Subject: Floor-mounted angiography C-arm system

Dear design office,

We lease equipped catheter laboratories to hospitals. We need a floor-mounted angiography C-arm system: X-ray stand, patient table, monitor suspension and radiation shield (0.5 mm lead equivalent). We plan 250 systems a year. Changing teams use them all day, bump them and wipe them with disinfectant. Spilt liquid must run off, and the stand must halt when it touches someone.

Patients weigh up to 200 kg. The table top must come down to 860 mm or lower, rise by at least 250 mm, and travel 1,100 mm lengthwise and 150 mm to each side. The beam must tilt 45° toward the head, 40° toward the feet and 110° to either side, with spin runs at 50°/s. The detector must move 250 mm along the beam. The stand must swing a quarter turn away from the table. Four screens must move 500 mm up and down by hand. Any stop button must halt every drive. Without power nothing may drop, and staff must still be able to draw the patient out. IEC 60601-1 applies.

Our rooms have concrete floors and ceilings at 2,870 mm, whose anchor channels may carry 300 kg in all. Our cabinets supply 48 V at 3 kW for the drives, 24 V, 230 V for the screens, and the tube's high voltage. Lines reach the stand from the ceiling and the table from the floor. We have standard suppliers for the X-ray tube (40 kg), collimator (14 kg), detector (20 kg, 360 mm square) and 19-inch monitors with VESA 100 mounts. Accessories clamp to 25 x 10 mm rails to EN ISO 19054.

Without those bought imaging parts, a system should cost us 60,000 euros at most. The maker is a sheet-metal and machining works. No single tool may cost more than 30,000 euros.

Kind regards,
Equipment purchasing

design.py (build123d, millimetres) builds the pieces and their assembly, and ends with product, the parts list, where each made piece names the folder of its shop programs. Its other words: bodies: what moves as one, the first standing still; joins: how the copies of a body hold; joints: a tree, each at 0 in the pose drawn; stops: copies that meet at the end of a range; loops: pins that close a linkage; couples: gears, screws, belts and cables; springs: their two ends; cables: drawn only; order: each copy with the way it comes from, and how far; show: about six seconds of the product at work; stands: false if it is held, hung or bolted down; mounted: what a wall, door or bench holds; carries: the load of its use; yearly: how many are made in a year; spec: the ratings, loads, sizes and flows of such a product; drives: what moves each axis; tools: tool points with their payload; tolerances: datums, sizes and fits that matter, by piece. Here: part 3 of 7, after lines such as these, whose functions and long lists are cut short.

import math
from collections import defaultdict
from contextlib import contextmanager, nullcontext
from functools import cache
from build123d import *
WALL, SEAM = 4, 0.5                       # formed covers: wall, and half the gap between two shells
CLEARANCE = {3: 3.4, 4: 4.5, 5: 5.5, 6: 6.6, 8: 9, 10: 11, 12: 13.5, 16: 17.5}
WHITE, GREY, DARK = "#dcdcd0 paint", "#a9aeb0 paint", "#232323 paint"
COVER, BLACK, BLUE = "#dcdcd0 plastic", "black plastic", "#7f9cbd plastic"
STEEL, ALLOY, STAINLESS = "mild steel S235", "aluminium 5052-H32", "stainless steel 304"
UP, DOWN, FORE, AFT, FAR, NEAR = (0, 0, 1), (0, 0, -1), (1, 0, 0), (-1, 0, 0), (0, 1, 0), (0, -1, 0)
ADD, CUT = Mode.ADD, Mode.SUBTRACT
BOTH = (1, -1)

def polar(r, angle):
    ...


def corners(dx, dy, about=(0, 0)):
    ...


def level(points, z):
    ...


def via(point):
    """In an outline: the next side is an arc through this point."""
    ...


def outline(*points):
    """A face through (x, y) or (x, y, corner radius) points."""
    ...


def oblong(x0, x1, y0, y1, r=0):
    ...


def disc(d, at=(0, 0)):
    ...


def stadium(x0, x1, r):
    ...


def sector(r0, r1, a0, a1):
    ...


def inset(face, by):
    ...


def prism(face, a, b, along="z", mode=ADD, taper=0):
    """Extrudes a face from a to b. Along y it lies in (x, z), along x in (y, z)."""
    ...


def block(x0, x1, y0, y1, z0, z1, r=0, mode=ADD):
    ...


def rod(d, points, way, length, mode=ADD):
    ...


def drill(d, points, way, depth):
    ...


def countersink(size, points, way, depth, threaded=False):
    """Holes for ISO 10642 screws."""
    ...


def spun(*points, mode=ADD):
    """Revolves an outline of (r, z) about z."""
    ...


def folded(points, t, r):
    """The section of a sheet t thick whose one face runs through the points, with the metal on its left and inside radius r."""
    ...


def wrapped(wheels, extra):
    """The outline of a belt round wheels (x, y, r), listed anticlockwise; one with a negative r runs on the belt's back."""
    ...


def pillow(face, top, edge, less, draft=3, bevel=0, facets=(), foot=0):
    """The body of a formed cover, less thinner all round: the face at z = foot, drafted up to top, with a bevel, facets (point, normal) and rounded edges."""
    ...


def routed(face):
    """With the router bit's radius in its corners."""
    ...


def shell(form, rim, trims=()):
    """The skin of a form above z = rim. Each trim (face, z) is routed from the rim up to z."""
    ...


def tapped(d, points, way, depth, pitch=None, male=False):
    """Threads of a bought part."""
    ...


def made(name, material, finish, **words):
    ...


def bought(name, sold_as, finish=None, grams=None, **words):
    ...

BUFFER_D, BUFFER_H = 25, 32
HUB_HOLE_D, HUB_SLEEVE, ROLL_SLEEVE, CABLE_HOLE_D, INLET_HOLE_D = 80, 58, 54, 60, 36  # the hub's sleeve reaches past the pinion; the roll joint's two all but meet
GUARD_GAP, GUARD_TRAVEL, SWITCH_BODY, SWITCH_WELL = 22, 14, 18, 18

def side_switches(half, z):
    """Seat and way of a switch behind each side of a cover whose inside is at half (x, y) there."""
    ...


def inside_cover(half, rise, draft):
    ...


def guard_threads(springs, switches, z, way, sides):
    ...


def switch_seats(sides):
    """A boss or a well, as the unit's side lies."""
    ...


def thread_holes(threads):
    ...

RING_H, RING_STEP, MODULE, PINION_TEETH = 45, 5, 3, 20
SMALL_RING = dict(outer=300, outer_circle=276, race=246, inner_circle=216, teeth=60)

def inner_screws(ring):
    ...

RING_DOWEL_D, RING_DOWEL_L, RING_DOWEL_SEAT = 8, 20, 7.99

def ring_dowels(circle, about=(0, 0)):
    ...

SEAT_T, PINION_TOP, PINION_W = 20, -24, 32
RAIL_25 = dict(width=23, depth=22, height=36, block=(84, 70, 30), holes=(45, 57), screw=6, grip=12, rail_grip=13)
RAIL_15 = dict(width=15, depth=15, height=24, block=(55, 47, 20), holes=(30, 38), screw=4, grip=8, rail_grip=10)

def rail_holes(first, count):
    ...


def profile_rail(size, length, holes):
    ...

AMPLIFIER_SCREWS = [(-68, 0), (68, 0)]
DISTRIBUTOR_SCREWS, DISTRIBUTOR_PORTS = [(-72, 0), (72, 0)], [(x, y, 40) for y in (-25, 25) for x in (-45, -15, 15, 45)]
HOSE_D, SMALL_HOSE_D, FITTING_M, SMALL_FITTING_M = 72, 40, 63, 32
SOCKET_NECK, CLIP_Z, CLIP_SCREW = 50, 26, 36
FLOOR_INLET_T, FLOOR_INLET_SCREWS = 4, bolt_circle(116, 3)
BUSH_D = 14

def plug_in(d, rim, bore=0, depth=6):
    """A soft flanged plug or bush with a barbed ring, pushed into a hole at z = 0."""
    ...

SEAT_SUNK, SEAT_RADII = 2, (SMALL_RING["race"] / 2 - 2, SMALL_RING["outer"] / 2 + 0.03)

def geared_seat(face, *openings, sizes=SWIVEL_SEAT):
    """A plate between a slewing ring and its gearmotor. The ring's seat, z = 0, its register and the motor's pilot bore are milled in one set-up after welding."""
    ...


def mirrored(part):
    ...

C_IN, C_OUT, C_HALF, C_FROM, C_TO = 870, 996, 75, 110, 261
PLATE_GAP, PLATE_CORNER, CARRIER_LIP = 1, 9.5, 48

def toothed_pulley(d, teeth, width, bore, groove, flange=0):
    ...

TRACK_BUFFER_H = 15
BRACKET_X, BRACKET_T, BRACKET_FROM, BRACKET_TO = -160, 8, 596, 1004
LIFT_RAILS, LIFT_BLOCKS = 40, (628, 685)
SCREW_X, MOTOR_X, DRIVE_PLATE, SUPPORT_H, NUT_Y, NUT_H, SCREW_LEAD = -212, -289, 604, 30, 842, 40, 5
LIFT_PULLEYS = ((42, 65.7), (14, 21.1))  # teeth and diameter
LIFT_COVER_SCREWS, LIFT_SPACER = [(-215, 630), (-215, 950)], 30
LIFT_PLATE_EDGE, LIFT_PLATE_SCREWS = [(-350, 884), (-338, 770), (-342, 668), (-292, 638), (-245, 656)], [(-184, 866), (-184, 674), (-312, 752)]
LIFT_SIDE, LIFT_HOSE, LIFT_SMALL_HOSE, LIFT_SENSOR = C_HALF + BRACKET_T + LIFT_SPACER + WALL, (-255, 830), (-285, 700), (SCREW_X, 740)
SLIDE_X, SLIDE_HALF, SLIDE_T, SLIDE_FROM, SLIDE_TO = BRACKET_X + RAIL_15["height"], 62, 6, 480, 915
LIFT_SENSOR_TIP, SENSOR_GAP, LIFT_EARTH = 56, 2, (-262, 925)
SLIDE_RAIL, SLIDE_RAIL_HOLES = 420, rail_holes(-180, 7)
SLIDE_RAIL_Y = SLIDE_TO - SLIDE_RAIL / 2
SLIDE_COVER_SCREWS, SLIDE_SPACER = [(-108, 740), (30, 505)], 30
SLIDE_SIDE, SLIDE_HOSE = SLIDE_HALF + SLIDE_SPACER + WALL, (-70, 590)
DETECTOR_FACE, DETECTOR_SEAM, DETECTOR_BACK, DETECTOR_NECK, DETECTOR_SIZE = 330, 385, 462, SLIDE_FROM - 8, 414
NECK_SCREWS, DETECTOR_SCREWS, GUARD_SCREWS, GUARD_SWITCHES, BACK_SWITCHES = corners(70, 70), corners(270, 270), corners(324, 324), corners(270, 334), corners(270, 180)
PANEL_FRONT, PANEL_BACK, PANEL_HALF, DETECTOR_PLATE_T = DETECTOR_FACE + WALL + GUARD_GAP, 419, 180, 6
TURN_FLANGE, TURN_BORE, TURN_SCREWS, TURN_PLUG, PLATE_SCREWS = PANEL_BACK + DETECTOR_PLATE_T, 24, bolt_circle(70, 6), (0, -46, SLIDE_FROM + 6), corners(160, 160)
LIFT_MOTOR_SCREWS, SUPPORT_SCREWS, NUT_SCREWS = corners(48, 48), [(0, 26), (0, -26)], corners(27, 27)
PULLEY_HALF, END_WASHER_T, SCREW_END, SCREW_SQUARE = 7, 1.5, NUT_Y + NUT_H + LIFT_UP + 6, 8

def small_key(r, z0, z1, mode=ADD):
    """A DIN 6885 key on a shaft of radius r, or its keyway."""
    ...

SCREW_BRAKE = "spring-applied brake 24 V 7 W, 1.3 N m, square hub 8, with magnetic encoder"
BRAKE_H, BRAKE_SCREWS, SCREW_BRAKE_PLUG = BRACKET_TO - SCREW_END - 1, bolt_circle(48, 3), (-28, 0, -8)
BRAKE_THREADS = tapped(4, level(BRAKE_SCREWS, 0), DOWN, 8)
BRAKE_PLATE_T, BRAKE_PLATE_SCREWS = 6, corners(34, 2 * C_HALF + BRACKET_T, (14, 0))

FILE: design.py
@bought("Screw brake", SCREW_BRAKE, "blackened steel", 200, threads=BRAKE_THREADS)
def make_screw_brake():
    with BuildPart() as p:
        spun((0, 0), (28, 0), (28, -BRAKE_H), (8.03, -BRAKE_H), (8.03, -11.05), (20.03, -11.05), (20.03, -6.95), (8.03, -6.95), (8.03, -3), (0, -3))
        thread_holes(BRAKE_THREADS)
    return p.part


@bought("Screw brake disc", SCREW_BRAKE, "steel", 30)
def make_screw_brake_disc():
    half = SCREW_SQUARE / 2
    with BuildPart() as p:
        spun((0, -BRAKE_H), (8, -BRAKE_H), (8, -11), (20, -11), (20, -7), (8, -7), (8, -4), (0, -4))
        block(-half, half, -half, half, -BRAKE_H, 0, mode=CUT)
    return p.part


@made("Brake plate", STEEL, "zinc steel")
def make_brake_plate():
    with BuildPart() as p:
        prism(outline((-20, -30, 5), (-12, -86, 5), (40, -86, 5), (40, 86, 5), (-12, 86, 5), (-20, 30, 5)), 0, BRAKE_PLATE_T)
        drill(CLEARANCE[4], level(BRAKE_SCREWS, 0), UP, BRAKE_PLATE_T)
        drill(CLEARANCE[5], level(BRAKE_PLATE_SCREWS, 0), UP, BRAKE_PLATE_T)
    return p.part


NUT_ARM_T, NUT_FOOT_T, NUT_FOOT_SCREWS = 15, 12, (-30, 30)


@made("Nut foot", "structural steel S355", "zinc steel")
def make_nut_foot():  # spreads the nut arm's moment over two M8 screws
    with BuildPart() as p:
        block(-42, 42, -13, 13, 0, NUT_FOOT_T, 4)
        drill(8, [(x, 0, 0) for x in NUT_FOOT_SCREWS], UP, NUT_FOOT_T)
    return p.part


@made("Nut arm", "structural steel S355", "zinc steel")
def make_nut_arm():  # with a finger for the position sensor
    reach, finger = SLIDE_X - SCREW_X - NUT_FOOT_T, SENSOR_GAP - LIFT_SENSOR_TIP
    with BuildPart() as p:
        prism(outline((-26, -26, 8), (-8, -26, 3), (-8, finger), (8, finger), (8, -26, 3), (26, -26, 8), (26, -13, 3), (reach, -13), (reach, 13), (26, 13, 3), (26, 26, 8), (-26, 26, 8)), 0, NUT_ARM_T)
        prism(disc(28.4), 0, NUT_ARM_T, mode=CUT)
        block(-27, 0, -8.5, 8.5, 0, NUT_ARM_T, mode=CUT)
        drill(4, level(NUT_SCREWS, 0), UP, NUT_ARM_T)
    return p.part


@bought("Screw pulley", "flanged toothed pulley 5M, 42 teeth, 12 wide, bore 10 with keyway", "aluminium", 90)
def make_screw_pulley():
    with BuildPart() as p:
        toothed_pulley(LIFT_PULLEYS[0][1], LIFT_PULLEYS[0][0], 12, 10, 2.6, 2)
        small_key(5, -PULLEY_HALF, PULLEY_HALF, CUT)
    return p.part


@bought("Motor pulley", "flanged toothed pulley 5M, 14 teeth, 12 wide, bore 8 with keyway", "aluminium", 12)
def make_motor_pulley():
    with BuildPart() as p:
        toothed_pulley(LIFT_PULLEYS[1][1], LIFT_PULLEYS[1][0], 12, 8, 2.2, 3)
        small_key(4, -PULLEY_HALF, PULLEY_HALF, CUT)
    return p.part


@bought("Lift belt", "toothed belt 5M x 9, 300 long", "black rubber", 10, material="rubber")
def make_lift_belt():
    wheels = [(SCREW_X, 0, LIFT_PULLEYS[0][1] / 2), (MOTOR_X, 0, LIFT_PULLEYS[1][1] / 2)]
    with BuildPart() as p:
        prism(wrapped(wheels, 1.8), -4.5, 4.5)
        prism(wrapped(wheels, 0.02), -4.5, 4.5, mode=CUT)
    return p.part


@bought("Slide rail", "profile rail size 15 x 420", "steel", 600)
def make_slide_rail():
    return profile_rail(RAIL_15, SLIDE_RAIL, SLIDE_RAIL_HOLES)


NUT_ARM_Y = NUT_Y + NUT_H - 10 - NUT_ARM_T


@made("Slide web", STEEL, DARK)
def make_slide_web():
    with BuildPart() as p:
        block(SLIDE_T - SLIDE_HALF, SLIDE_HALF - SLIDE_T, SLIDE_FROM, SLIDE_TO, 0, SLIDE_T)
        drill(4, [(side * LIFT_RAILS, SLIDE_RAIL_Y + y, 0) for y in SLIDE_RAIL_HOLES for side in BOTH], UP, SLIDE_T)
        drill(CLEARANCE[8], [(0, NUT_ARM_Y + NUT_ARM_T / 2 + y, 0) for y in NUT_FOOT_SCREWS], UP, SLIDE_T)
    return p.part


@made("Slide cheek", STEEL, DARK)
def make_slide_cheek():  # cut alike for both sides
    with BuildPart() as p:
        prism(outline((SLIDE_X, SLIDE_FROM), (60, SLIDE_FROM), (60, 525, 10), (-20, 600, 60), (-92, 770, 60), (-100, SLIDE_TO, 6), (SLIDE_X, SLIDE_TO)), 0, SLIDE_T)
        drill(5, level(SLIDE_COVER_SCREWS, 0), UP, SLIDE_T)
        drill(24, [(*SLIDE_HOSE, 0)], UP, SLIDE_T)
    return p.part


@made("Slide foot", STEEL, DARK)
def make_slide_foot():
    with BuildPart() as p:
        block(SLIDE_X - 4, 68, -SLIDE_HALF - 4, SLIDE_HALF + 4, 0, SLIDE_FROM - DETECTOR_NECK, 8)
        drill(CLEARANCE[8], level(NECK_SCREWS, 0), UP, 8)
        drill(30, [(0, 0, 0)], UP, 8)
        drill(18, [(*TURN_PLUG[:2], 0)], UP, 8)
    return p.part


@cache
def lift_form(less):
    face = outline((BRACKET_X + 5, 572), (BRACKET_X + 5, 1026), (-300, 1016, 120), (-392, 948, 60), (-408, 780, 200), (-400, 680, 80), (-326, 572))
    return pillow(face, LIFT_SIDE, 12, less, 1.5, facets=[((-335, 0, LIFT_SIDE), (-0.6, 0, 1)), ((-300, 640, LIFT_SIDE), (-0.45, -0.4, 1)), ((-300, 945, LIFT_SIDE), (-0.3, 0.45, 1))])


def lift_hose_outline(front):
    return outline((front, LIFT_PLATE_EDGE[0][1]), *LIFT_PLATE_EDGE, (front, LIFT_PLATE_EDGE[-1][1]))


@made("Lift hose plate", STEEL, WHITE)
def make_lift_hose_plate():
    face = lift_hose_outline(BRACKET_X - 4)
    with BuildPart() as p:
        prism(face.fillet_2d(PLATE_CORNER, face.vertices()), 0, WALL)
        drill(CLEARANCE[5], level(LIFT_PLATE_SCREWS, 0), UP, WALL)
        for thread, at in ((FITTING_M, LIFT_HOSE), (SMALL_FITTING_M, LIFT_SMALL_HOSE)):
            drill(thread + 0.6, [(*at, 0)], UP, WALL)
    return p.part


def lift_trims(far=False):
    notch = [(routed(inset(lift_hose_outline(BRACKET_X + 30), -PLATE_GAP)), LIFT_SIDE + 1)]
    return [(sector(C_IN - 3, C_OUT + 14, C_FROM + 0.5, 122), C_HALF + 3), (oblong(BRACKET_X - 16, BRACKET_X + 20, BRACKET_FROM - 3, BRACKET_TO + 3), C_HALF + BRACKET_T + 2),
            (oblong(BRACKET_X - 12, BRACKET_X + 20, 550, BRACKET_FROM + 20), LIFT_RAILS + 12)] + notch * far


def lift_cover(far):
    with BuildPart() as p:
        shell(lift_form, SEAM, lift_trims(far))
        drill(CLEARANCE[5], level(LIFT_COVER_SCREWS, LIFT_SIDE), DOWN, WALL)
    return p.part


@made("Lift cover near", "ABS", COVER)
def make_lift_cover_near():
    return lift_cover(False)


@made("Lift cover far", "ABS", COVER)
def make_lift_cover_far():
    return mirrored(lift_cover(True))


@cache
def slide_form(less):
    return pillow(outline((BRACKET_X + 8, 464), (100, 464), (100, 520, 30), (5, 612, 130), (-68, 790, 400), (-82, 928), (BRACKET_X + 8, 932)), SLIDE_SIDE, 12, less, 3)


def slide_trims(far=False):
    return [(oblong(BRACKET_X - 20, SLIDE_X + 10, 486, SLIDE_TO + 3), SLIDE_HALF + 4), (oblong(-66, 66, 450, 485), 66)] + [(disc(SMALL_FITTING_M + 0.6, SLIDE_HOSE), SLIDE_SIDE + 1)] * far


def slide_cover(far):
    with BuildPart() as p:
        shell(slide_form, SEAM, slide_trims(far))
        drill(CLEARANCE[5], level(SLIDE_COVER_SCREWS, SLIDE_SIDE), DOWN, WALL)
    return p.part


@made("Slide cover near", "ABS", COVER)
def make_slide_cover_near():
    return slide_cover(False)


@made("Slide cover far", "ABS", COVER)
def make_slide_cover_far():
    return mirrored(slide_cover(True))


# The detector turns about the beam, to keep the image upright when the stand is swung aside.
TURN_DRIVE = "hollow-shaft servo actuator 48 V 60 W, strain wave 100:1, 11 N m, cross roller bearing, spring brake 20 N m at the flange, absolute encoder, built-in CANopen amplifier with safe torque off"
TURN_THREADS, FLANGE_THREADS = tapped(8, level(NECK_SCREWS, DETECTOR_NECK), DOWN, 18), tapped(6, level(TURN_SCREWS, TURN_FLANGE), UP, 12)


@bought("Detector actuator", TURN_DRIVE, "#2c2c2e paint", 1400, threads=TURN_THREADS)
def make_detector_actuator():
    z = TURN_FLANGE
    with BuildPart() as p:
        spun((42.03, z + 3), (ACTUATOR_R, z + 3), (ACTUATOR_R, DETECTOR_NECK), (TURN_BORE / 2, DETECTOR_NECK), (TURN_BORE / 2, z + 26.05), (42.03, z + 26.05), (42.03, z + 20.05), (48.03, z + 20.05), (48.03, z + 9.95), (42.03, z + 9.95))
        rod(14, [TURN_PLUG], DOWN, TURN_PLUG[2] - DETECTOR_NECK)
        thread_holes(TURN_THREADS)
    return p.part


@bought("Detector flange", TURN_DRIVE, "steel", 500, threads=FLANGE_THREADS)
def make_detector_flange():
    z = TURN_FLANGE
    with BuildPart() as p:
        spun((TURN_BORE / 2, z), (42, z), (42, z + 10), (48, z + 10), (48, z + 20), (42, z + 20), (42, z + 26), (TURN_BORE / 2, z + 26))
        thread_holes(FLANGE_THREADS)
    return p.part


@made("Detector plate", "aluminium 6061-T6", "aluminium")
def make_detector_plate():  # its slot leads the guard's wire to the hollow shaft
    with BuildPart() as p:
        block(-95, 95, -95, 95, 0, DETECTOR_PLATE_T, 10)
        drill(TURN_BORE + 4, [(0, 0, 0)], UP, DETECTOR_PLATE_T)
        prism(Rot(0, 0, 90) * stadium(0, 78, 5), 0, DETECTOR_PLATE_T, mode=CUT)
        drill(CLEARANCE[8], level(PLATE_SCREWS, 0), UP, DETECTOR_PLATE_T)
        countersink(6, level(TURN_SCREWS, 0), UP, DETECTOR_PLATE_T)
    return p.part


HOUSING_DRAFT, GUARD_DRAFT, HOUSING_INSET, HOUSING_SEAT, ACTUATOR_R = 5, 4, WALL + 2, DETECTOR_BACK - WALL - GUARD_GAP, 62
DETECTOR_SIDES = [one for less, rise, draft in ((0, -15, GUARD_DRAFT), (HOUSING_INSET, 20, HOUSING_DRAFT))
                  for one in side_switches([inside_cover(DETECTOR_SIZE / 2 - less, abs(rise), draft)] * 2, DETECTOR_SEAM + rise)]
DETECTOR_THREADS = tapped(8, level(PLATE_SCREWS, PANEL_BACK), DOWN, 18) + tapped(4, level(DETECTOR_SCREWS, HOUSING_SEAT), DOWN, 12) + tapped(8, level(BACK_SWITCHES, HOUSING_SEAT), DOWN, SWITCH_BODY + 2) + guard_threads(GUARD_SCREWS, GUARD_SWITCHES, PANEL_FRONT, UP, DETECTOR_SIDES)


@bought("Flat detector", "flat X-ray detector 360 x 360 with a field of 30 x 30 cm, 24 V, with grid", "#2c2c2e paint", 20000, threads=DETECTOR_THREADS)
def make_flat_detector():
    with BuildPart() as p:
        block(-PANEL_HALF, PANEL_HALF, -PANEL_HALF, PANEL_HALF, PANEL_FRONT, PANEL_BACK, 32)
        rod(16, level(DETECTOR_SCREWS + BACK_SWITCHES, PANEL_BACK), UP, HOUSING_SEAT - PANEL_BACK)
        switch_seats(DETECTOR_SIDES)
        thread_holes(DETECTOR_THREADS)
    return p.part


def detector_plan(less=0):
    half = DETECTOR_SIZE / 2 - less
    return oblong(-half, half, -half, half, 48 - less)


GUARD_RIM = -6  # the guard's rim laps over the housing's, 2 clear of it


@cache
def detector_form(less):
    return pillow(detector_plan(HOUSING_INSET), DETECTOR_BACK - DETECTOR_SEAM, 14, less, HOUSING_DRAFT, 18)


def detector_trims():
    return [(disc(2 * (ACTUATOR_R + GUARD_TRAVEL) + 1), DETECTOR_BACK)]


@made("Detector housing", "ABS", COVER)
def make_detector_housing():
    with BuildPart() as p:
        shell(detector_form, SEAM, detector_trims())
        countersink(4, level(DETECTOR_SCREWS, DETECTOR_BACK - DETECTOR_SEAM), DOWN, WALL)
    return p.part


@cache
def guard_form(less):
    return pillow(detector_plan(), DETECTOR_SEAM - DETECTOR_FACE, 16, less, GUARD_DRAFT)


@made("Detector guard", "ABS", COVER)
def make_detector_guard():
    with BuildPart() as p:
        shell(guard_form, GUARD_RIM)
        drill(CLEARANCE[4], level(GUARD_SCREWS, DETECTOR_SEAM - DETECTOR_FACE), DOWN, WALL)
    return p.part


# ================================================================ table: pedestal
FOOT_PLATE, FOOT_PLATE_T, FOOT_EDGE, FOOT_HOLE_D = (530, 500), 25, 10, 100
TABLE_ANCHORS, TABLE_SWING, SWING_STOP_R = [polar(180, a) for a in (0, 100, 180, 260)], 120, 165
SWING_STOPS = [polar(SWING_STOP_R, 180 + s * (TABLE_SWING + 2 * math.degrees(math.asin(BUFFER_D / 2 / SWING_STOP_R)))) for s in BOTH]
BASE = FOOT_PLATE_T + RING_H
BASE_TOP, BASE_X, BASE_HALF = BASE + SEAT_T, (-190, 230), 180
TABLE_DOWN, TABLE_UP = 65, 260
MAST, MAST_WALL, MAST_FROM, LIFT_PLATE, LIFT_PLATE_T = (260, 140), 10, 172, 640, 15
# The overhanging patient puts 8.8 kN sideways on each block: rails and blocks sit in milled grooves, whose shoulders take it.
GROOVE, GROOVE_PLAY, GROOVE_R, POST_GROOVE_FROM = 3, 0.1, 16, 385
POST_CLAMP_HOLES, MAST_CLAMP_HOLES = (150, 360), (250, 560)
BLOCK_SEAT, POST_T, POST_HALF, POST_TOP = MAST[1] / 2 - GROOVE + RAIL_25["height"], 12, 120, 572
POST_Y, MAST_RAILS, MAST_BLOCKS = BLOCK_SEAT - GROOVE, (-45, 45), (444, 530)
MAST_RAIL, MAST_RAIL_HOLES = 500, rail_holes(-204, 8)
MAST_RAIL_Z = LIFT_PLATE - 2 - MAST_RAIL / 2
GUSSET_Y, GUSSET_T = 48, 10
JACK_AT, JACK_SCREWS, TABLE_INLET = (84, -24), corners(40, 80, (80, 0)), (20, 0)
PANEL_T, PANEL_ENDS, PANEL_SCREWS, PEDESTAL_HOSE = 1.5, (-90, 165), (-135, 195, -50, 125), (0, 88)
PANEL_Z, PANEL_ROWS, PANEL_BAR = (36, 480), (BASE + SEAT_T / 2, MAST_BLOCKS[0]), (12, 20)
PANEL_WINDOW = (-65, 25, 94, 140)
CROSS_RAILS, CROSS_BLOCKS, CROSS_TRAVEL = (-65, 265), 50, 175
CROSS_RAIL, CROSS_RAIL_HOLES = 540, rail_holes(-240, 9)
CROSS_DRIVE, RACK, RACK_PINION_D, CROSS_RACK_HOLES = (75, 0), 20, 40, (-150, 0, 150)
CROSS_RACK_X = CROSS_DRIVE[0] + RACK_PINION_D / 2 + RACK / 2 + 0.1
CROSS_STOP_X, BELLOWS_SCREWS = 10, [(-200, 0), (275, 0), (180, 195), (180, -195)]
LIFT_TOP = LIFT_PLATE + LIFT_PLATE_T


def foot_plan():
    return oblong(-FOOT_PLATE[0] / 2, FOOT_PLATE[0] / 2, -FOOT_PLATE[1] / 2, FOOT_PLATE[1] / 2, 40)


@made("Foot plate", STEEL, "#8c8580 paint")
def make_foot_plate():
    with BuildPart() as p:
        prism(foot_plan(), 0, FOOT_PLATE_T)
        fillet(p.faces().sort_by(Axis.Z)[-1].edges(), FOOT_EDGE)
        prism(disc(FOOT_HOLE_D), 0, FOOT_PLATE_T, mode=CUT)
        drill(10, level(inner_screws(SMALL_RING), 0), UP, FOOT_PLATE_T)
        drill(RING_DOWEL_SEAT, level(ring_dowels(SMALL_RING["inner_circle"]), 0), UP, FOOT_PLATE_T)
        drill(8, level(SWING_STOPS, FOOT_PLATE_T), DOWN, 14)
        drill(4, level(FLOOR_INLET_SCREWS, FOOT_PLATE_T), DOWN, 11)
        countersink(12, level(TABLE_ANCHORS, FOOT_PLATE_T), DOWN, FOOT_PLATE_T)
    return p.part


@made("Pedestal base", STEEL, DARK)
def make_pedestal_base():
    with BuildPart() as p:
        for_rails = [Pos(x, side * ((MAST[1] + RAIL_25["depth"]) / 2 - GROOVE)) * oblong(-15, 15, -14, 14, 3) for x in MAST_RAILS for side in BOTH]
        geared_seat(oblong(*BASE_X, -BASE_HALF, BASE_HALF, 12), disc(INLET_HOLE_D, TABLE_INLET), oblong(BASE_X[1] - 65, BASE_X[1] + 20, -50, 50, 12), disc(8, (-SWING_STOP_R, 0)), *for_rails)
        countersink(8, level(JACK_SCREWS, -SEAT_SUNK), UP, SEAT_SUNK + SEAT_T)
        for side in BOTH:
            drill(5, [(x, side * BASE_HALF, SEAT_T / 2) for x in PANEL_SCREWS], (0, -side, 0), 14)
    return p.part


def mast_block_holes():
    return [(x, z) for at in MAST_BLOCKS for rail in MAST_RAILS for z, x in corners(*RAIL_25["holes"], (at, rail))]


def post_blank():
    tips = BASE_HALF - PANEL_BAR[0]
    with BuildPart() as p:
        prism(folded([(-POST_HALF, tips), (-POST_HALF, POST_Y), (POST_HALF, POST_Y), (POST_HALF, tips)], POST_T, 21), BASE_TOP, POST_TOP)
    return p.part


def post_grooves():
    half = (RAIL_25["block"][1] + GROOVE_PLAY) / 2
    return [oblong(x - half, x + half, POST_GROOVE_FROM, POST_TOP + 25, GROOVE_R) for x in MAST_RAILS]


@made("Pedestal post", STEEL, DARK)
def make_pedestal_post():  # the two are clamped on a gauge mast while they are welded to the base
    with BuildPart() as p:
        add(post_blank())
        for groove in post_grooves():
            prism(groove, POST_Y, BLOCK_SEAT, "y", CUT)
        drill(CLEARANCE[8], [(x, POST_Y, z) for x, z in mast_block_holes() + [(0, z) for z in POST_CLAMP_HOLES]], FAR, POST_T)
    return p.part


@made("Panel bar", STEEL, DARK)
def make_panel_bar():  # carries the panels' upper edge
    t, h = PANEL_BAR
    with BuildPart() as p:
        block(min(PANEL_SCREWS) - 15, max(PANEL_SCREWS) + 15, -t / 2, t / 2, -h / 2, h / 2)
        drill(5, [(x, -t / 2, 0) for x in PANEL_SCREWS], FAR, t)
    return p.part


def pedestal_panel(x, end, screws):
    out, way = BASE_HALF + PANEL_T, math.copysign(1, x)
    prism(folded([(end, -way * out), (x + way * PANEL_T, -way * out), (x + way * PANEL_T, way * out), (end, way * out)], PANEL_T, 3), *PANEL_Z)
    drill(CLEARANCE[5], [(screws, -out, z) for z in PANEL_ROWS], FAR, 2 * out)


@made("Head panel", "steel DC01", WHITE)
def make_head_panel():
    with BuildPart() as p:
        pedestal_panel(BASE_X[0], PANEL_ENDS[0], PANEL_SCREWS[0])
    return p.part


@made("Foot panel", "steel DC01", WHITE)
def make_foot_panel():
    with BuildPart() as p:
        pedestal_panel(BASE_X[1], PANEL_ENDS[1], PANEL_SCREWS[1])
        drill(FITTING_M + 0.6, [(BASE_X[1], *PEDESTAL_HOSE)], FORE, PANEL_T)
    return p.part


@made("Side panel", "steel DC01", DARK)
def make_side_panel():
    with BuildPart() as p:
        block(PANEL_ENDS[0] + 1, PANEL_ENDS[1] - 1, *PANEL_Z, 0, PANEL_T, 2)
        block(*PANEL_WINDOW, 0, PANEL_T, 4, CUT)
        drill(CLEARANCE[5], [(x, z, 0) for x in PANEL_SCREWS[2:] for z in PANEL_ROWS], UP, PANEL_T)
    return p.part


JACK = "electric screw actuator 48 V 700 W, 8 kN, 325 stroke, 40 mm/s, self-locking, safety nut, absolute encoder"
# The jack stands on two feet, and all cables leave through the tunnel between them. With the table at its lowest, the arch in the mast is 37 above the tunnel's roof.
JACK_X, JACK_FOOT, MAST_ARCH = (50, 118), (20, 30), (90, 50, 12)  # a foot's width and height; the arch's width, height and corner radius
JACK_SEAT, PISTON_Z, PISTON_H, JACK_CLIP = BASE_TOP + JACK_FOOT[1], 225, 20, (52, 0, 410)
JACK_THREADS = tapped(8, level(JACK_SCREWS, JACK_SEAT), UP, 18) + tapped(5, [(JACK_CLIP[0], -CLIP_SCREW, JACK_CLIP[2])], FORE, 10)


@made("Jack foot", STEEL, "zinc steel")
def make_jack_foot():  # in side view
    width, high = JACK_FOOT
    with BuildPart() as p:
        block(*JACK_X, 0, high, -width / 2, width / 2, 2)
        drill(CLEARANCE[8], [(x, 0, 0) for x, y in JACK_SCREWS if y > 0], FAR, high)
    return p.part


@bought("Table jack", JACK, "#6d7075 paint", 11000, threads=JACK_THREADS)
def make_table_jack():
    top = PISTON_Z + PISTON_H + TABLE_UP
    with BuildPart() as p:
        block(*JACK_X, -50, 50, JACK_SEAT, PISTON_Z - TABLE_DOWN, 8)
        rod(56, [(*JACK_AT, JACK_SEAT)], UP, top + 60 - JACK_SEAT)
        block(58, 110, 6, 58, PISTON_Z - TABLE_DOWN, 390, 10)
        block(JACK_CLIP[0], 70, -45, 5, JACK_CLIP[2] - 10, JACK_CLIP[2] + 10)
        drill(44.06, [(*JACK_AT, PISTON_Z - TABLE_DOWN)], UP, TABLE_DOWN + TABLE_UP + PISTON_H)
        drill(36.06, [(*JACK_AT, top)], UP, 60)
        thread_holes(JACK_THREADS)
    return p.part


@bought("Jack rod", JACK, "chrome", 2500, threads=tapped(12, [(*JACK_AT, LIFT_PLATE)], DOWN, 28))
def make_jack_rod():
    with BuildPart() as p:
        rod(44, [(*JACK_AT, PISTON_Z)], UP, PISTON_H)
        rod(36, [(*JACK_AT, PISTON_Z)], UP, LIFT_PLATE - PISTON_Z)
        drill(12, [(*JACK_AT, LIFT_PLATE)], DOWN, 28)
    return p.part


def mast_arch():
    width, high, r = MAST_ARCH
    return oblong(-width / 2, width / 2, MAST_FROM - high, MAST_FROM + high, r)


@made("Mast", STEEL, DARK)
def make_mast():
    x, y = MAST[0] / 2, MAST[1] / 2
    with BuildPart() as p:
        block(-x, x, -y, y, MAST_FROM, LIFT_PLATE, 2 * MAST_WALL)
        block(MAST_WALL - x, x - MAST_WALL, MAST_WALL - y, y - MAST_WALL, MAST_FROM, LIFT_PLATE, MAST_WALL, CUT)
        with Locations(*[(rail, side * y, MAST_FROM) for rail in MAST_RAILS for side in BOTH]):
            Box(RAIL_25["width"] + GROOVE_PLAY, 2 * GROOVE, 2 * (LIFT_PLATE - MAST_FROM), mode=CUT)
        prism(mast_arch(), x - MAST_WALL, x, "x", CUT)
        drill(CLEARANCE[8], [(0, -y, z) for z in MAST_CLAMP_HOLES], FAR, 2 * y)
        drill(6, [(rail, -y, MAST_RAIL_Z + z) for z in MAST_RAIL_HOLES for rail in MAST_RAILS], FAR, 2 * y)
    return p.part


@made("Mast gusset", STEEL, DARK)
def make_mast_gusset():  # under the rear cross rail's blocks
    with BuildPart() as p:
        prism(outline((0, 0), (0, -80), (12, -80), (120, -12), (120, 0)), -GUSSET_T / 2, GUSSET_T / 2)
    return p.part

@bought("Mast rail", f"profile rail size 25 x {MAST_RAIL}", "steel", 1600)
def make_mast_rail():
    return profile_rail(RAIL_25, MAST_RAIL, MAST_RAIL_HOLES)


@bought("Cross rail", f"profile rail size 25 x {CROSS_RAIL}", "steel", 1730)
def make_cross_rail():
    return profile_rail(RAIL_25, CROSS_RAIL, CROSS_RAIL_HOLES)


def cross_stops():
    return [(CROSS_STOP_X, side * (CROSS_TRAVEL + BUFFER_D)) for side in BOTH]


@made("Lift plate", STEEL, DARK)
def make_lift_plate():
    with BuildPart() as p:
        block(-215, 305, -218, 218, 0, LIFT_PLATE_T, 70)
        drill(6, [(x, y, 0) for at in CROSS_RAILS for side in BOTH for y, x in corners(*RAIL_25["holes"], (side * CROSS_BLOCKS, at))], UP, LIFT_PLATE_T)
        drill(6, [(CROSS_RACK_X, y, 0) for y in CROSS_RACK_HOLES], UP, LIFT_PLATE_T)
        drill(8, level(cross_stops(), 0), UP, LIFT_PLATE_T)
        drill(CLEARANCE[5], level(BELLOWS_SCREWS, 0), UP, LIFT_PLATE_T)
        countersink(12, [(*JACK_AT, LIFT_PLATE_T)], DOWN, LIFT_PLATE_T)
    return p.part


BELLOWS, BELLOWS_X, BELLOWS_FOLDS, FOLD, FOLD_DEPTH = (556, 486), 36, 14, 31, 22


@bought("Bellows", "pleated bellows 556 x 486 of coated fabric, with end frame", "#141414 plastic", 3500, material="PVC", threads=tapped(5, level(BELLOWS_SCREWS, LIFT_PLATE), DOWN, 8))
def make_bellows():
    def pleats(less):
        rings = []
        for k in range(2 * BELLOWS_FOLDS + 1):
            shrink = less + FOLD_DEPTH * (k % 2 == 0)
            x, y = BELLOWS[0] / 2 - shrink, BELLOWS[1] / 2 - shrink
            rings.append(Pos(BELLOWS_X, 0, LIFT_PLATE - 8 - k * FOLD / 2) * oblong(-x, x, -y, y, 85 - shrink).outer_wire())
        return Solid.make_loft(rings, ruled=True)
    with BuildPart() as p:
        add(pleats(0))
        add(pleats(3), mode=CUT)
        block(BELLOWS_X - 260, BELLOWS_X + 260, -225, 225, LIFT_PLATE - 8, LIFT_PLATE, 66)
        block(-185, 255, -184, 184, LIFT_PLATE - 8, LIFT_PLATE, 20, CUT)
        drill(5, level(BELLOWS_SCREWS, LIFT_PLATE), DOWN, 8)
    return p.part


@made("Outlet plate", STAINLESS, "stainless steel")
def make_outlet_plate():  # the lid of a floor box; the box is the building's
    with BuildPart() as p:
        block(-105, 105, -105, 105, 0, 3, 6)
    return p.part


# ================================================================ table: cross frame and top
FRAME = LIFT_TOP + RAIL_25["height"]
FRAME_T, FRAME_HALF, FRAME_X = 8, 272, (-165, 930)
TOP_X, TOP_HALF, TABLE_TOP = (-290, 950), 345, 840
TRAY, TRAY_T, TRAY_HALF, PROFILE_TOP, TONGUE = 786, 6, 234, 829, (-405, -115, 70)  # the tongue: its tip and its two sides
# Nothing stands in the top's way where a hand can get: the smooth lid leaves 2.5 beside the tray, too little for a finger, and 25 under it (IEC 60601-1, table 20).
LID_GAP, FINGER_GAP, FRAME_LID_T, DRIP_EDGE = 2.5, 25, 3, 8
FRAME_HIGH, LID_WALL = PROFILE_TOP - LID_GAP - FRAME_LID_T, TRAY_HALF + LID_GAP + FRAME_LID_T
FRAME_FLOOR = FRAME + FRAME_T
LONG_HEAD, LONG_FOOT = 635, 515
TRACK_Z, RUNNER, RUNNER_PLAY, RUNNER_SHIM_T = 796, (30, 50), 0.1, 1  # a telescopic slide on each side: its middle, its width and height
RUNNER_Y, RUNNER_SCREWS = FRAME_HALF + RUNNER_SHIM_T, (*range(-150, 211, 60), *range(330, 811, 120), 890)  # close together where the top overhangs
LONG_DRIVE, SLIDE_MOTOR_SCREWS = (150, 30), corners(50, 50)
LONG_RACK_Y, LONG_RACK, LONG_RACK_HOLES = LONG_DRIVE[1] + RACK_PINION_D / 2 + RACK / 2 + 0.1, (-390, TOP_X[1]), range(-360, 881, 310)
RIB_FACES, RIB_T, RIB_TOP, RIB_HOLES = (CROSS_RAILS[0] + 3, CROSS_RAILS[1] - 3), 15, TRAY - FINGER_GAP - FRAME_LID_T, [(y, 713) for y in (-90, 232, 60)]
STOP_BAR_X, STOP_BAR_T, STOP_LANE, STOP_HIGH = (150, 175), 20, -85, 11
STOP_BAR_SCREWS = [(sum(STOP_BAR_X) / 2, STOP_LANE + side * 30) for side in BOTH]
STOP_BLOCK, STOP_SCREWS, RACK_GRIP = 20, (-10, 10), 14.5
LONG_STOPS = [(STOP_BAR_X[1] + TRACK_BUFFER_H + STOP_BLOCK / 2 + LONG_HEAD, STOP_LANE), (STOP_BAR_X[0] - TRACK_BUFFER_H - STOP_BLOCK / 2 - LONG_FOOT, STOP_LANE)]
TABLE_AMPLIFIERS, TABLE_BOARD, TABLE_DISTRIBUTOR, TABLE_RELEASE = [(x, -180) for x in (360, 520, 680)], (800, -80), (590, 20), (470, 205)
FRAME_LID_SCREWS = [(x, side * (FRAME_HALF - FRAME_T / 2)) for x in (-120, 180, 510, 850) for side in BOTH]
FRAME_HOSE, LEAD_HOLE, FRAME_EARTH = (790, 100), (860, 25), (720, 190)
SKIRT_SCREWS, SKIRT_SPACER, SKIRT_Z = [(x, 730) for x in (-120, 400, 870)], 55, (660, 759)
END_COVER_SCREWS, END_COVER_SPACER, END_COVER_RIM, FRAME_END_X = [(-170, 722), (90, 722)], 35, 5, FRAME_X[1] - 4
RAIL_POST_H, RAIL_POST_D, RAIL_POST_Y, LOWER_POST_X = 130, 20, 150, 895
CARBON_X, CARBON_HALF, CARBON_SCREWS = (-1640, 430), 225, [(x, s * 180) for x in (-240, -30, 190, 380) for s in BOTH]
TOP_MIDDLE = sum(TOP_X) / 2
PROFILE_SCREWS = [(TOP_MIDDLE + x, s * 322) for x in range(-600, 601, 150) for s in BOTH]
ACCESSORY_RAIL, SIDE_RAIL, SIDE_RAIL_GAP, SIDE_RAIL_Z = (25, 10), 1100, 20, PROFILE_TOP - 19
SIDE_RAIL_SCREWS = [TOP_MIDDLE + x for x in (-490, -250, -85, 85, 250, 490)]
TRAY_END_X, RAIL_SPACER_D, RAIL_FLAT = TOP_X[1] - 10, 14, RAIL_POST_D / 2 - 3
END_POST_X, END_POST_FOOT, END_POST_FLAT, END_POST_SCREWS = TOP_X[1] + RAIL_FLAT, TRAY + TRAY_T - TABLE_TOP, 1, (-13, -38)
TRAY_END_SCREWS = [(TRAY_END_X, side * (RAIL_POST_Y + 25)) for side in BOTH]
SHORT_RAIL, SHORT_RAIL_SCREWS, RAIL_BLOCK, RAIL_BLOCK_T = (752, 878), (790, 840), (205, 312), 15
RAIL_BLOCK_SCREWS = [(x, RAIL_BLOCK[0] + 35) for x in SHORT_RAIL_SCREWS]


@made("Cross frame", STEEL, WHITE)
def make_cross_frame():
    with BuildPart() as p:
        prism(folded([(-FRAME_HALF, FRAME_HIGH), (-FRAME_HALF, FRAME), (FRAME_HALF, FRAME), (FRAME_HALF, FRAME_HIGH)], FRAME_T, 10), *FRAME_X, "x")
        drill(CLEARANCE[10], [(x, -FRAME_HALF, TRACK_Z) for x in RUNNER_SCREWS], FAR, 2 * FRAME_HALF)
        drill(4, level(FRAME_LID_SCREWS, FRAME_HIGH), DOWN, 10)
        drill(5, [(x, -FRAME_HALF, z) for x, z in SKIRT_SCREWS], FAR, 2 * FRAME_HALF)
        through = lambda d, points: drill(d, level(points, FRAME), UP, FRAME_T)
        through(6, [(x, y) for x in CROSS_RAILS for y in CROSS_RAIL_HOLES])
        through(CLEARANCE[6], corners(50, 50, CROSS_DRIVE) + corners(50, 50, LONG_DRIVE))
        through(22, [CROSS_DRIVE, LONG_DRIVE])  # for the cross shaft, and for the anvil that backs the long shaft while its pinion is pressed on
        through(8, [(CROSS_STOP_X, 0)] + [(x, side * y) for x, y in RAIL_BLOCK_SCREWS for side in BOTH])
        through(5, [(x + u, y + v) for x, y in TABLE_AMPLIFIERS + [TABLE_RELEASE] for u, v in AMPLIFIER_SCREWS] + [(TABLE_DISTRIBUTOR[0] + u, TABLE_DISTRIBUTOR[1]) for u, _ in DISTRIBUTOR_SCREWS])
        through(3, corners(108, 78, TABLE_BOARD))
        through(FITTING_M + 0.6, [FRAME_HOSE])
        through(CLEARANCE[8], [(LOWER_POST_X, side * RAIL_POST_Y) for side in BOTH])
        through(SMALL_FITTING_M + 0.6, [LEAD_HOLE])
    return p.part


def bulkhead():
    """Fills the frame's section under the lid; its ears back the walls up to the slides."""
    wall, ear, top = FRAME_HALF - FRAME_T - 0.3, LID_WALL + 1, FRAME_HIGH - 1
    half = [(wall, FRAME_FLOOR, 11), (wall, top), (ear, top, 4), (ear, RIB_TOP, 7)]
    return outline(*half, *[(-y, *rest) for y, *rest in half[::-1]])


@made("Frame end", STEEL, WHITE)
def make_frame_end():
    with BuildPart() as p:
        prism(bulkhead(), 0, FRAME_T)
        drill(5, level(END_COVER_SCREWS, 0), UP, FRAME_T)
    return p.part


@made("Frame rib", STEEL, WHITE)
def make_frame_rib():  # over each cross rail
    with BuildPart() as p:
        prism(bulkhead(), 0, RIB_T)
        drill(BUSH_D, level(RIB_HOLES, 0), UP, RIB_T)
    return p.part


SHAFT_SEAL_D = 24
make_shaft_seal = bought("Shaft seal", f"push-in lip seal for a 15 mm shaft, {SHAFT_SEAL_D} mm hole", "black rubber", 3, material="TPE")(lambda: plug_in(SHAFT_SEAL_D, 30, 15.04, 3.8))


@made("Frame lid", ALLOY, WHITE)
def make_frame_lid():
    """One trough over the whole frame. It laps over both walls and both ends, so what is spilt runs off outside."""
    edge = FRAME_HALF + DRIP_EDGE
    with BuildPart() as p:
        prism(folded([(-edge, FRAME_HIGH), (-LID_WALL, FRAME_HIGH), (-LID_WALL, RIB_TOP), (LID_WALL, RIB_TOP), (LID_WALL, FRAME_HIGH), (edge, FRAME_HIGH)], FRAME_LID_T, 4), FRAME_X[0] - DRIP_EDGE, FRAME_X[1] + DRIP_EDGE, "x")
        countersink(4, level(FRAME_LID_SCREWS, FRAME_HIGH + FRAME_LID_T), DOWN, FRAME_LID_T)
        drill(CLEARANCE[8], level(STOP_BAR_SCREWS, RIB_TOP), UP, FRAME_LID_T)
        drill(SHAFT_SEAL_D, [(*LONG_DRIVE, RIB_TOP)], UP, FRAME_LID_T)
    return p.part


@made("Stop foot", STEEL, WHITE)
def make_stop_foot():  # carries the stop bar from under the lid
    with BuildPart() as p:
        block(STOP_LANE - 45, STOP_LANE + 45, FRAME_FLOOR, RIB_TOP, -RIB_T / 2, RIB_T / 2)
        drill(8, [(y, RIB_TOP, 0) for _, y in STOP_BAR_SCREWS], NEAR, 19)
    return p.part


@made("Stop bar", STEEL, "zinc steel")
def make_stop_bar():
    """Bedded on the lid with sealant, where the top always covers it. It takes both buffers of the long travel, and its hood guards the pinion."""
    (x0, x1), y0, y1, hood = STOP_BAR_X, STOP_LANE - 48, LONG_RACK_Y - RACK / 2 - 4, LONG_DRIVE[0] + 40
    with BuildPart() as p:
        prism(outline((x0, y0, 4), (x1, y0, 4), (x1, -25, 10), (hood, -5, 10), (hood, y1, 4), (x0, y1)), 0, STOP_BAR_T)
        prism(disc(RACK_PINION_D + 10, LONG_DRIVE), 0, STOP_BAR_T, mode=CUT)
        countersink(8, level(STOP_BAR_SCREWS, STOP_BAR_T), DOWN, STOP_BAR_T)
        drill(8, [(x0, STOP_LANE, STOP_HIGH)], FORE, x1 - x0)
    return p.part


@made("Stop block", STEEL, "zinc steel")
def make_stop_block():
    with BuildPart() as p:
        block(-STOP_BLOCK / 2, STOP_BLOCK / 2, -STOP_BLOCK, STOP_BLOCK, 0, STOP_BLOCK, 2)
        countersink(5, [(0, y, STOP_BLOCK) for y in STOP_SCREWS], DOWN, STOP_BLOCK)
    return p.part


# The balls' cage runs at half the top's speed and never leaves either member, so there is no step in the travel. y = 0 is the fixed member's seat.
# With the top run out to the head, the members overlap by 480, and 2000 N of patient put 1410 N m on each slide. It rolls with about 75 N (35 with a patient of 80 kg).
BALL_SLIDE = f"telescopic ball slide {RUNNER[1]} x {RUNNER[0]}, stroke both ways, cage 460 long, ground raceways, static moment 9 kN m, with wipers"
RUNNER_BAR = (20, 32)
FIXED_RUNNER_THREADS = tapped(10, [(x, 0, 0) for x in RUNNER_SCREWS], FAR, 17)
MOVING_RUNNER_THREADS = tapped(8, [(x, RUNNER[0], 0) for x, y in PROFILE_SCREWS if y > 0], NEAR, 9)


def runner_section(play=0):
    t, h = RUNNER_BAR[0] + play, RUNNER_BAR[1] / 2 + play
    edge = [(t, h), (15 + play, h), via((11, h + 4)), (7 - play, h), (-play, h)]
    return outline(*edge, (-play, -h), (7 - play, -h), via((11, -h - 4)), (15 + play, -h), (t, -h))


@bought("Fixed runner", BALL_SLIDE, "steel", 5500, threads=FIXED_RUNNER_THREADS)
def make_fixed_runner():
    with BuildPart() as p:
        prism(runner_section(), *FRAME_X, "x")
        thread_holes(FIXED_RUNNER_THREADS)
    return p.part


@bought("Moving runner", BALL_SLIDE, "steel", 7500, threads=MOVING_RUNNER_THREADS)
def make_moving_runner():
    with BuildPart() as p:
        prism(oblong(2, RUNNER[0], -RUNNER[1] / 2, RUNNER[1] / 2, 3), *TOP_X, "x")
        prism(runner_section(0.04), *TOP_X, "x", CUT)
        thread_holes(MOVING_RUNNER_THREADS)
    return p.part


@made("Runner shim", STAINLESS, "stainless steel")
def make_runner_shim():  # 0.5 to 2 thick, chosen to match the bent frame to the top's width
    with BuildPart() as p:
        block(*FRAME_X, -RUNNER_BAR[1] / 2, RUNNER_BAR[1] / 2, 0, RUNNER_SHIM_T, 2)
        drill(CLEARANCE[10], [(x, 0, 0) for x in RUNNER_SCREWS], UP, RUNNER_SHIM_T)
    return p.part


SLIDE_MOTOR = "worm servo gearmotor 48 V 100 W, 3000 rpm, 30:1, 6.7 N m at the shaft, clutch that opens without current, magnet brake 12 N m at the shaft with a second release input, absolute encoder"
SLIDE_PLUG, SLIDE_RELEASE, PINION_BELOW, PINION_ABOVE = (174, 0, 29), (55, 35, 29), -42, -27
# After a stop button or a power cut the table's knob still frees both slides and the swivel, so that the patient can be drawn out by hand: 40 W for 20 minutes.
RELEASE_PLUGS = {name: (x, 48, 16) for name, x in (("supply", -48), ("board", -24), ("swivel", 0), ("long travel", 24), ("cross travel", 48))}


@bought("Release supply", "24 V battery buffer 1.2 Ah with charger and monitor, a contact input and three diode-coupled brake outputs", "#5a6068 plastic", 1300)
def make_release_supply():
    with BuildPart() as p:
        block(-75, 75, -40, 40, 0, 4, 4)
        block(-60, 60, -40, 40, 4, 54, 4)
        rod(14, list(RELEASE_PLUGS.values()), NEAR, 8)
        drill(CLEARANCE[5], level(AMPLIFIER_SCREWS, 0), UP, 4)
    return p.part


@bought("Slide gearmotor", SLIDE_MOTOR, DARK, 2200, threads=tapped(6, level(SLIDE_MOTOR_SCREWS, 0), UP, 14))
def make_slide_gearmotor():
    with BuildPart() as p:
        block(-35, 35, -35, 35, 0, 58, 6)
        rod(54, [(35, 0, 29)], FORE, 125)
        rod(16, [SLIDE_PLUG], AFT, 14)
        rod(10, [SLIDE_RELEASE], NEAR, 2 * SLIDE_RELEASE[1])
        spun((0, 0), (7.53, 0), (7.53, 24), (10.1, 24), (10.1, 34), (7.53, 34), (7.53, 58), (0, 58), mode=CUT)
        drill(6, level(SLIDE_MOTOR_SCREWS, 0), UP, 14)
    return p.part


def slide_shaft(end):
    with BuildPart() as p:
        spun((0, end), (7.5, end), (7.5, end + 18), (9, end + 18), (9, end + 20), (7.5, end + 20), (7.5, 24.05), (10, 24.05), (10, 33.95), (7.5, 33.95), (7.5, 56), (0, 56))
        small_key(7.5, end + 1, end + 17)
    return p.part


@bought("Cross shaft", SLIDE_MOTOR, "steel", 150)
def make_cross_shaft():
    return slide_shaft(PINION_BELOW)


@bought("Long shaft", SLIDE_MOTOR, "steel", 130)
def make_long_shaft():
    return slide_shaft(PINION_ABOVE)


RACK_SET = "rack and pinion set, module 2, pinion with 20 teeth, bore 15 with keyway"  # drawn to the pitch lines


@bought("Rack pinion", RACK_SET, "steel", 150)
def make_rack_pinion():
    with BuildPart() as p:
        spun((7.48, 0), (RACK_PINION_D / 2, 0), (RACK_PINION_D / 2, 18), (7.48, 18))
        small_key(7.5, 0, 18, CUT)
    return p.part


def rack(x0, x1, holes):
    with BuildPart() as p:
        block(x0, x1, -RACK / 2, RACK / 2, 0, RACK)
        drill(CLEARANCE[6], [(x, 0, 0) for x in holes], UP, RACK)
        drill(11, [(x, 0, RACK_GRIP) for x in holes], UP, RACK)
    return p.part


@bought("Cross rack", RACK_SET, "steel", 1100)
def make_cross_rack():
    return rack(-195, 195, CROSS_RACK_HOLES)


@bought("Long rack", RACK_SET, "steel", 3600)
def make_long_rack():
    return rack(*LONG_RACK, LONG_RACK_HOLES)


SKIRT_SIDE = SKIRT_SPACER + WALL


@cache
def skirt_form(less):
    face = outline((FRAME_X[0] - 8, SKIRT_Z[1]), (FRAME_X[0] - 8, SKIRT_Z[0], 50), (TOP_X[1] - 4, SKIRT_Z[0], 50), (TOP_X[1] - 4, SKIRT_Z[1]))
    return pillow(face, SKIRT_SIDE, 16, less, 3, facets=[((0, SKIRT_Z[0] + 45, SKIRT_SIDE), (0, -0.55, 1))])


def skirt_trims():
    return [(outline((-108, 640), (-108, FRAME + 5, 25), (340, FRAME + 5, 60), (440, 640)), SKIRT_SIDE + 1),
            (routed(oblong(SHORT_RAIL[0] - 8, SHORT_RAIL[1] + 8, 630, FRAME + 12)), SKIRT_SIDE + 1)]


@made("Skirt near", "ABS", COVER)
def make_skirt_near():
    with BuildPart() as p:
        shell(skirt_form, SEAM, skirt_trims())
        drill(CLEARANCE[5], level(SKIRT_SCREWS, SKIRT_SIDE), DOWN, WALL)
    return p.part


@made("Skirt far", "ABS", COVER)
def make_skirt_far():
    return mirrored(make_skirt_near())


@cache
def end_cover_form(less):
    return pillow(oblong(-245, 160, SKIRT_Z[0] + 6, RIB_TOP - 1), END_COVER_SPACER + WALL, 14, less, 3, facets=[((0, SKIRT_Z[0] + 42, END_COVER_SPACER + WALL), (0, -0.5, 1))])


@made("End cover", "ABS", COVER)
def make_end_cover():
    with BuildPart() as p:
        shell(end_cover_form, SEAM)
        drill(CLEARANCE[5], level(END_COVER_SCREWS, END_COVER_SPACER + WALL), DOWN, WALL)
    return p.part


def profile_section():
    """Its channel holds the moving runner; the upper lip stands back for the lid's edge."""
    foot, floor, half = SKIRT_Z[1] + 3, RUNNER_Y + RUNNER[0], RUNNER[1] / 2 + RUNNER_PLAY
    lower, upper = RUNNER_Y + 2, FRAME_HALF + DRIP_EDGE + LID_GAP
    face = outline((lower, foot), (TOP_HALF, foot, 14), (TOP_HALF, PROFILE_TOP), (upper, PROFILE_TOP), (upper, TRACK_Z + half), (floor, TRACK_Z + half, 2), (floor, TRACK_Z - half, 2), (lower, TRACK_Z - half))
    return Face(face.outer_wire(), [oblong(floor + 10, TOP_HALF - 8, low, low + 17, 3).outer_wire() for low in (TRACK_Z - 25, TRACK_Z + 8)])


@made("Side profile", "aluminium 6063-T6", WHITE)
def make_side_profile():
    """Drilled from its middle, alike toward both ends, so that it serves on both sides."""
    with BuildPart() as p:
        prism(profile_section(), *TOP_X, "x")
        drill(6, [(x, y, PROFILE_TOP) for x, y in PROFILE_SCREWS if y > 0], DOWN, 10)
        drill(6, [(x, TOP_HALF, SIDE_RAIL_Z) for x in SIDE_RAIL_SCREWS], NEAR, 9)
        countersink(8, [(x, TOP_HALF, TRACK_Z) for x, y in PROFILE_SCREWS if y > 0], NEAR, TOP_HALF - RUNNER_Y)
    return p.part


@made("Top tray", STEEL, WHITE)
def make_top_tray():
    with BuildPart() as p:
        prism(folded([(-TOP_HALF, PROFILE_TOP), (-TRAY_HALF, PROFILE_TOP), (-TRAY_HALF, TRAY), (TRAY_HALF, TRAY), (TRAY_HALF, PROFILE_TOP), (TOP_HALF, PROFILE_TOP)], TRAY_T, 6), *TOP_X, "x")
        block(TONGUE[0], TOP_MIDDLE, *TONGUE[1:], TRAY, TRAY + TRAY_T, 8)
        countersink(6, level(PROFILE_SCREWS, PROFILE_TOP + TRAY_T), DOWN, TRAY_T)
        drill(CLEARANCE[8], level(CARBON_SCREWS + TRAY_END_SCREWS, TRAY), UP, TRAY_T)
        drill(6, [(x, LONG_RACK_Y, TRAY) for x in LONG_RACK_HOLES], UP, TRAY_T)
        drill(5, [(x, y + v, TRAY) for x, y in LONG_STOPS for v in STOP_SCREWS], UP, TRAY_T)
    return p.part


@made("Tray end", "aluminium 6061-T6", WHITE)
def make_tray_end():
    half, top = TRAY_HALF - TRAY_T - 0.5, PROFILE_TOP + TRAY_T
    with BuildPart() as p:
        prism(outline((-half, TRAY + TRAY_T, 7), (half, TRAY + TRAY_T, 7), (half, top), (-half, top)), -10, 10)
        drill(8, [(y, TRAY + TRAY_T, 0) for _, y in TRAY_END_SCREWS], FAR, 22)
        drill(5, [(side * RAIL_POST_Y, TABLE_TOP + z, -10) for side in BOTH for z in END_POST_SCREWS], UP, 20)
    return p.part


@made("Deck", ALLOY, WHITE)
def make_deck():
    x0, x1, y, end = *TOP_X, CARBON_HALF + 1.5, CARBON_X[1] + 1.5
    with BuildPart() as p:
        prism(outline((x0, -TOP_HALF, 12), (x1, -TOP_HALF, 12), (x1, TOP_HALF, 12), (x0, TOP_HALF, 12), (x0, y), (end, y, 3), (end, -y, 3), (x0, -y)), PROFILE_TOP + TRAY_T, TABLE_TOP)
    return p.part


def carbon_section(more=0):
    y, z0, z1 = CARBON_HALF + more, TRAY + TRAY_T - more, TABLE_TOP - 1 + more
    return outline((-y + 22, z0, 10 + more), (y - 22, z0, 10 + more), (y, z1 - 16, 6 + more), (y, z1, 3 + more), (-y, z1, 3 + more), (-y, z1 - 16, 6 + more))


@bought("Table top", "radiolucent carbon sandwich table top 2070 x 450, with threaded inserts", "#66625f paint", 11000, threads=tapped(8, level(CARBON_SCREWS, TRAY + TRAY_T), UP, 16))
def make_table_top():
    x0, x1 = CARBON_X
    plan = [(x0, 112, 25), (x0 + 250, 112, 20), (x0 + 320, CARBON_HALF + 1), (x1, CARBON_HALF + 1)]
    with BuildPart() as p:
        prism(carbon_section(), x0, x1, "x")
        prism(outline(*plan, *[(x, -y, *r) for x, y, *r in plan[::-1]]), TRAY, TABLE_TOP, mode=Mode.INTERSECT)
        prism(outline((x0 - 1, TRAY), (x0 + 700, TRAY), (x0 - 1, TABLE_TOP - 14)), -TOP_HALF, TOP_HALF, "y", CUT)
        drill(8, level(CARBON_SCREWS, TRAY + TRAY_T), UP, 16)
    return p.part


STRAPS = (-1020, -690)


@bought("Strap", "patient strap 70 wide, webbing with hook-and-loop ends", "black fabric", 90, material="fabric")
def make_strap():
    with BuildPart() as p:
        prism(carbon_section(2.5), -35, 35, "x")
        prism(carbon_section(0.02), -35, 35, "x", CUT)
    return p.part


TAPE_W = 50


@bought("Mattress tape", f"self-adhesive hook tape {TAPE_W} wide, cut to length", "#3a3836 fabric", 15, material="fabric")
def make_mattress_tape():
    with BuildPart() as p:
        block(TOP_X[0], CARBON_X[1] - 5, -TAPE_W / 2, TAPE_W / 2, TABLE_TOP - 1, TABLE_TOP)
    return p.part


def accessory_rail(x0, x1, holes):
    """25 x 10 medical rail (EN ISO 19054)."""
    with BuildPart() as p:
        block(x0, x1, -ACCESSORY_RAIL[0] / 2, ACCESSORY_RAIL[0] / 2, 0, ACCESSORY_RAIL[1], 8)
        countersink(6, [(x, 0, ACCESSORY_RAIL[1]) for x in holes], DOWN, ACCESSORY_RAIL[1])
    return p.part


@made("Side rail", STAINLESS, "stainless steel")
def make_side_rail():
    return accessory_rail(-SIDE_RAIL / 2, SIDE_RAIL / 2, [x - TOP_MIDDLE for x in SIDE_RAIL_SCREWS])


@made("Upper rail", STAINLESS, "stainless steel")
def make_upper_rail():
    return accessory_rail(-250, 250, (-RAIL_POST_Y, RAIL_POST_Y))


@made("Lower rail", STAINLESS, "stainless steel")
def make_lower_rail():
    return accessory_rail(-295, 295, (-RAIL_POST_Y, RAIL_POST_Y))


@made("Short rail", STAINLESS, "stainless steel")
def make_short_rail():
    return accessory_rail(*SHORT_RAIL, SHORT_RAIL_SCREWS)


@made("Rail block", "aluminium 6061-T6", "aluminium")
def make_rail_block():  # carries a short rail from the frame's floor
    with BuildPart() as p:
        block(SHORT_RAIL_SCREWS[0] - 12, SHORT_RAIL_SCREWS[1] + 12, *RAIL_BLOCK, 0, RAIL_BLOCK_T, 3)
        drill(CLEARANCE[8], level(RAIL_BLOCK_SCREWS, 0), UP, RAIL_BLOCK_T)
        drill(6, [(x, RAIL_BLOCK[1], RAIL_BLOCK_T / 2) for x in SHORT_RAIL_SCREWS], NEAR, 17)
    return p.part


@made("Rail spacer", "aluminium 6061-T6", "aluminium")
def make_rail_spacer():
    with BuildPart() as p:
        rod(RAIL_SPACER_D, [(0, 0, 0)], UP, SIDE_RAIL_GAP)
        drill(CLEARANCE[6], [(0, 0, 0)], UP, SIDE_RAIL_GAP)
    return p.part


RAIL_ON_POST = RAIL_POST_H - 14
RAIL_SHOULDER = RAIL_ON_POST - ACCESSORY_RAIL[0] / 2 - 0.2


@made("Rail post", "aluminium 6061-T6", WHITE)
def make_rail_post():
    with BuildPart() as p:
        rod(RAIL_POST_D, [(0, 0, 0)], UP, RAIL_POST_H)
        block(RAIL_FLAT, RAIL_POST_D, -RAIL_POST_D, RAIL_POST_D, RAIL_SHOULDER, RAIL_POST_H, mode=CUT)
        drill(8, [(0, 0, 0)], UP, 24)
        drill(6, [(-RAIL_POST_D, 0, RAIL_ON_POST)], FORE, 2 * RAIL_POST_D)
    return p.part


@made("End post", "aluminium 6061-T6", WHITE)
def make_end_post():
    """Its lower flat lies on the tray's end."""
    with BuildPart() as p:
        rod(RAIL_POST_D, [(0, 0, END_POST_FOOT)], UP, RAIL_POST_H - END_POST_FOOT)
        block(RAIL_FLAT, RAIL_POST_D, -RAIL_POST_D, RAIL_POST_D, RAIL_SHOULDER, RAIL_POST_H, mode=CUT)
        for side in BOTH:
            block(side * RAIL_FLAT, side * RAIL_POST_D, -RAIL_POST_D, RAIL_POST_D, END_POST_FOOT, END_POST_FLAT, mode=CUT)
        drill(CLEARANCE[5], [(-RAIL_POST_D, 0, z) for z in END_POST_SCREWS], FORE, 2 * RAIL_POST_D)
        drill(6, [(-RAIL_POST_D, 0, RAIL_ON_POST)], FORE, 2 * RAIL_POST_D)
    return p.part


# Tableside modules: x along the rail, y inward from the rail's back, z up from the rail's middle.
MODULE_L, MODULE_OUT, MODULE_BACK, MODULE_FLOOR, MODULE_HIGH, MODULE_SLOPE, MODULE_WALL, LID_T = 198, -160, -18, -24, 30, 8, 2.5, 6
MODULES, MOULD_DRAFT, BOSS_LEAD = (30, 230, 430), 1.5, 9
MODULE_DESK = Pos(0, 0, MODULE_HIGH) * Rot(MODULE_SLOPE, 0, 0)
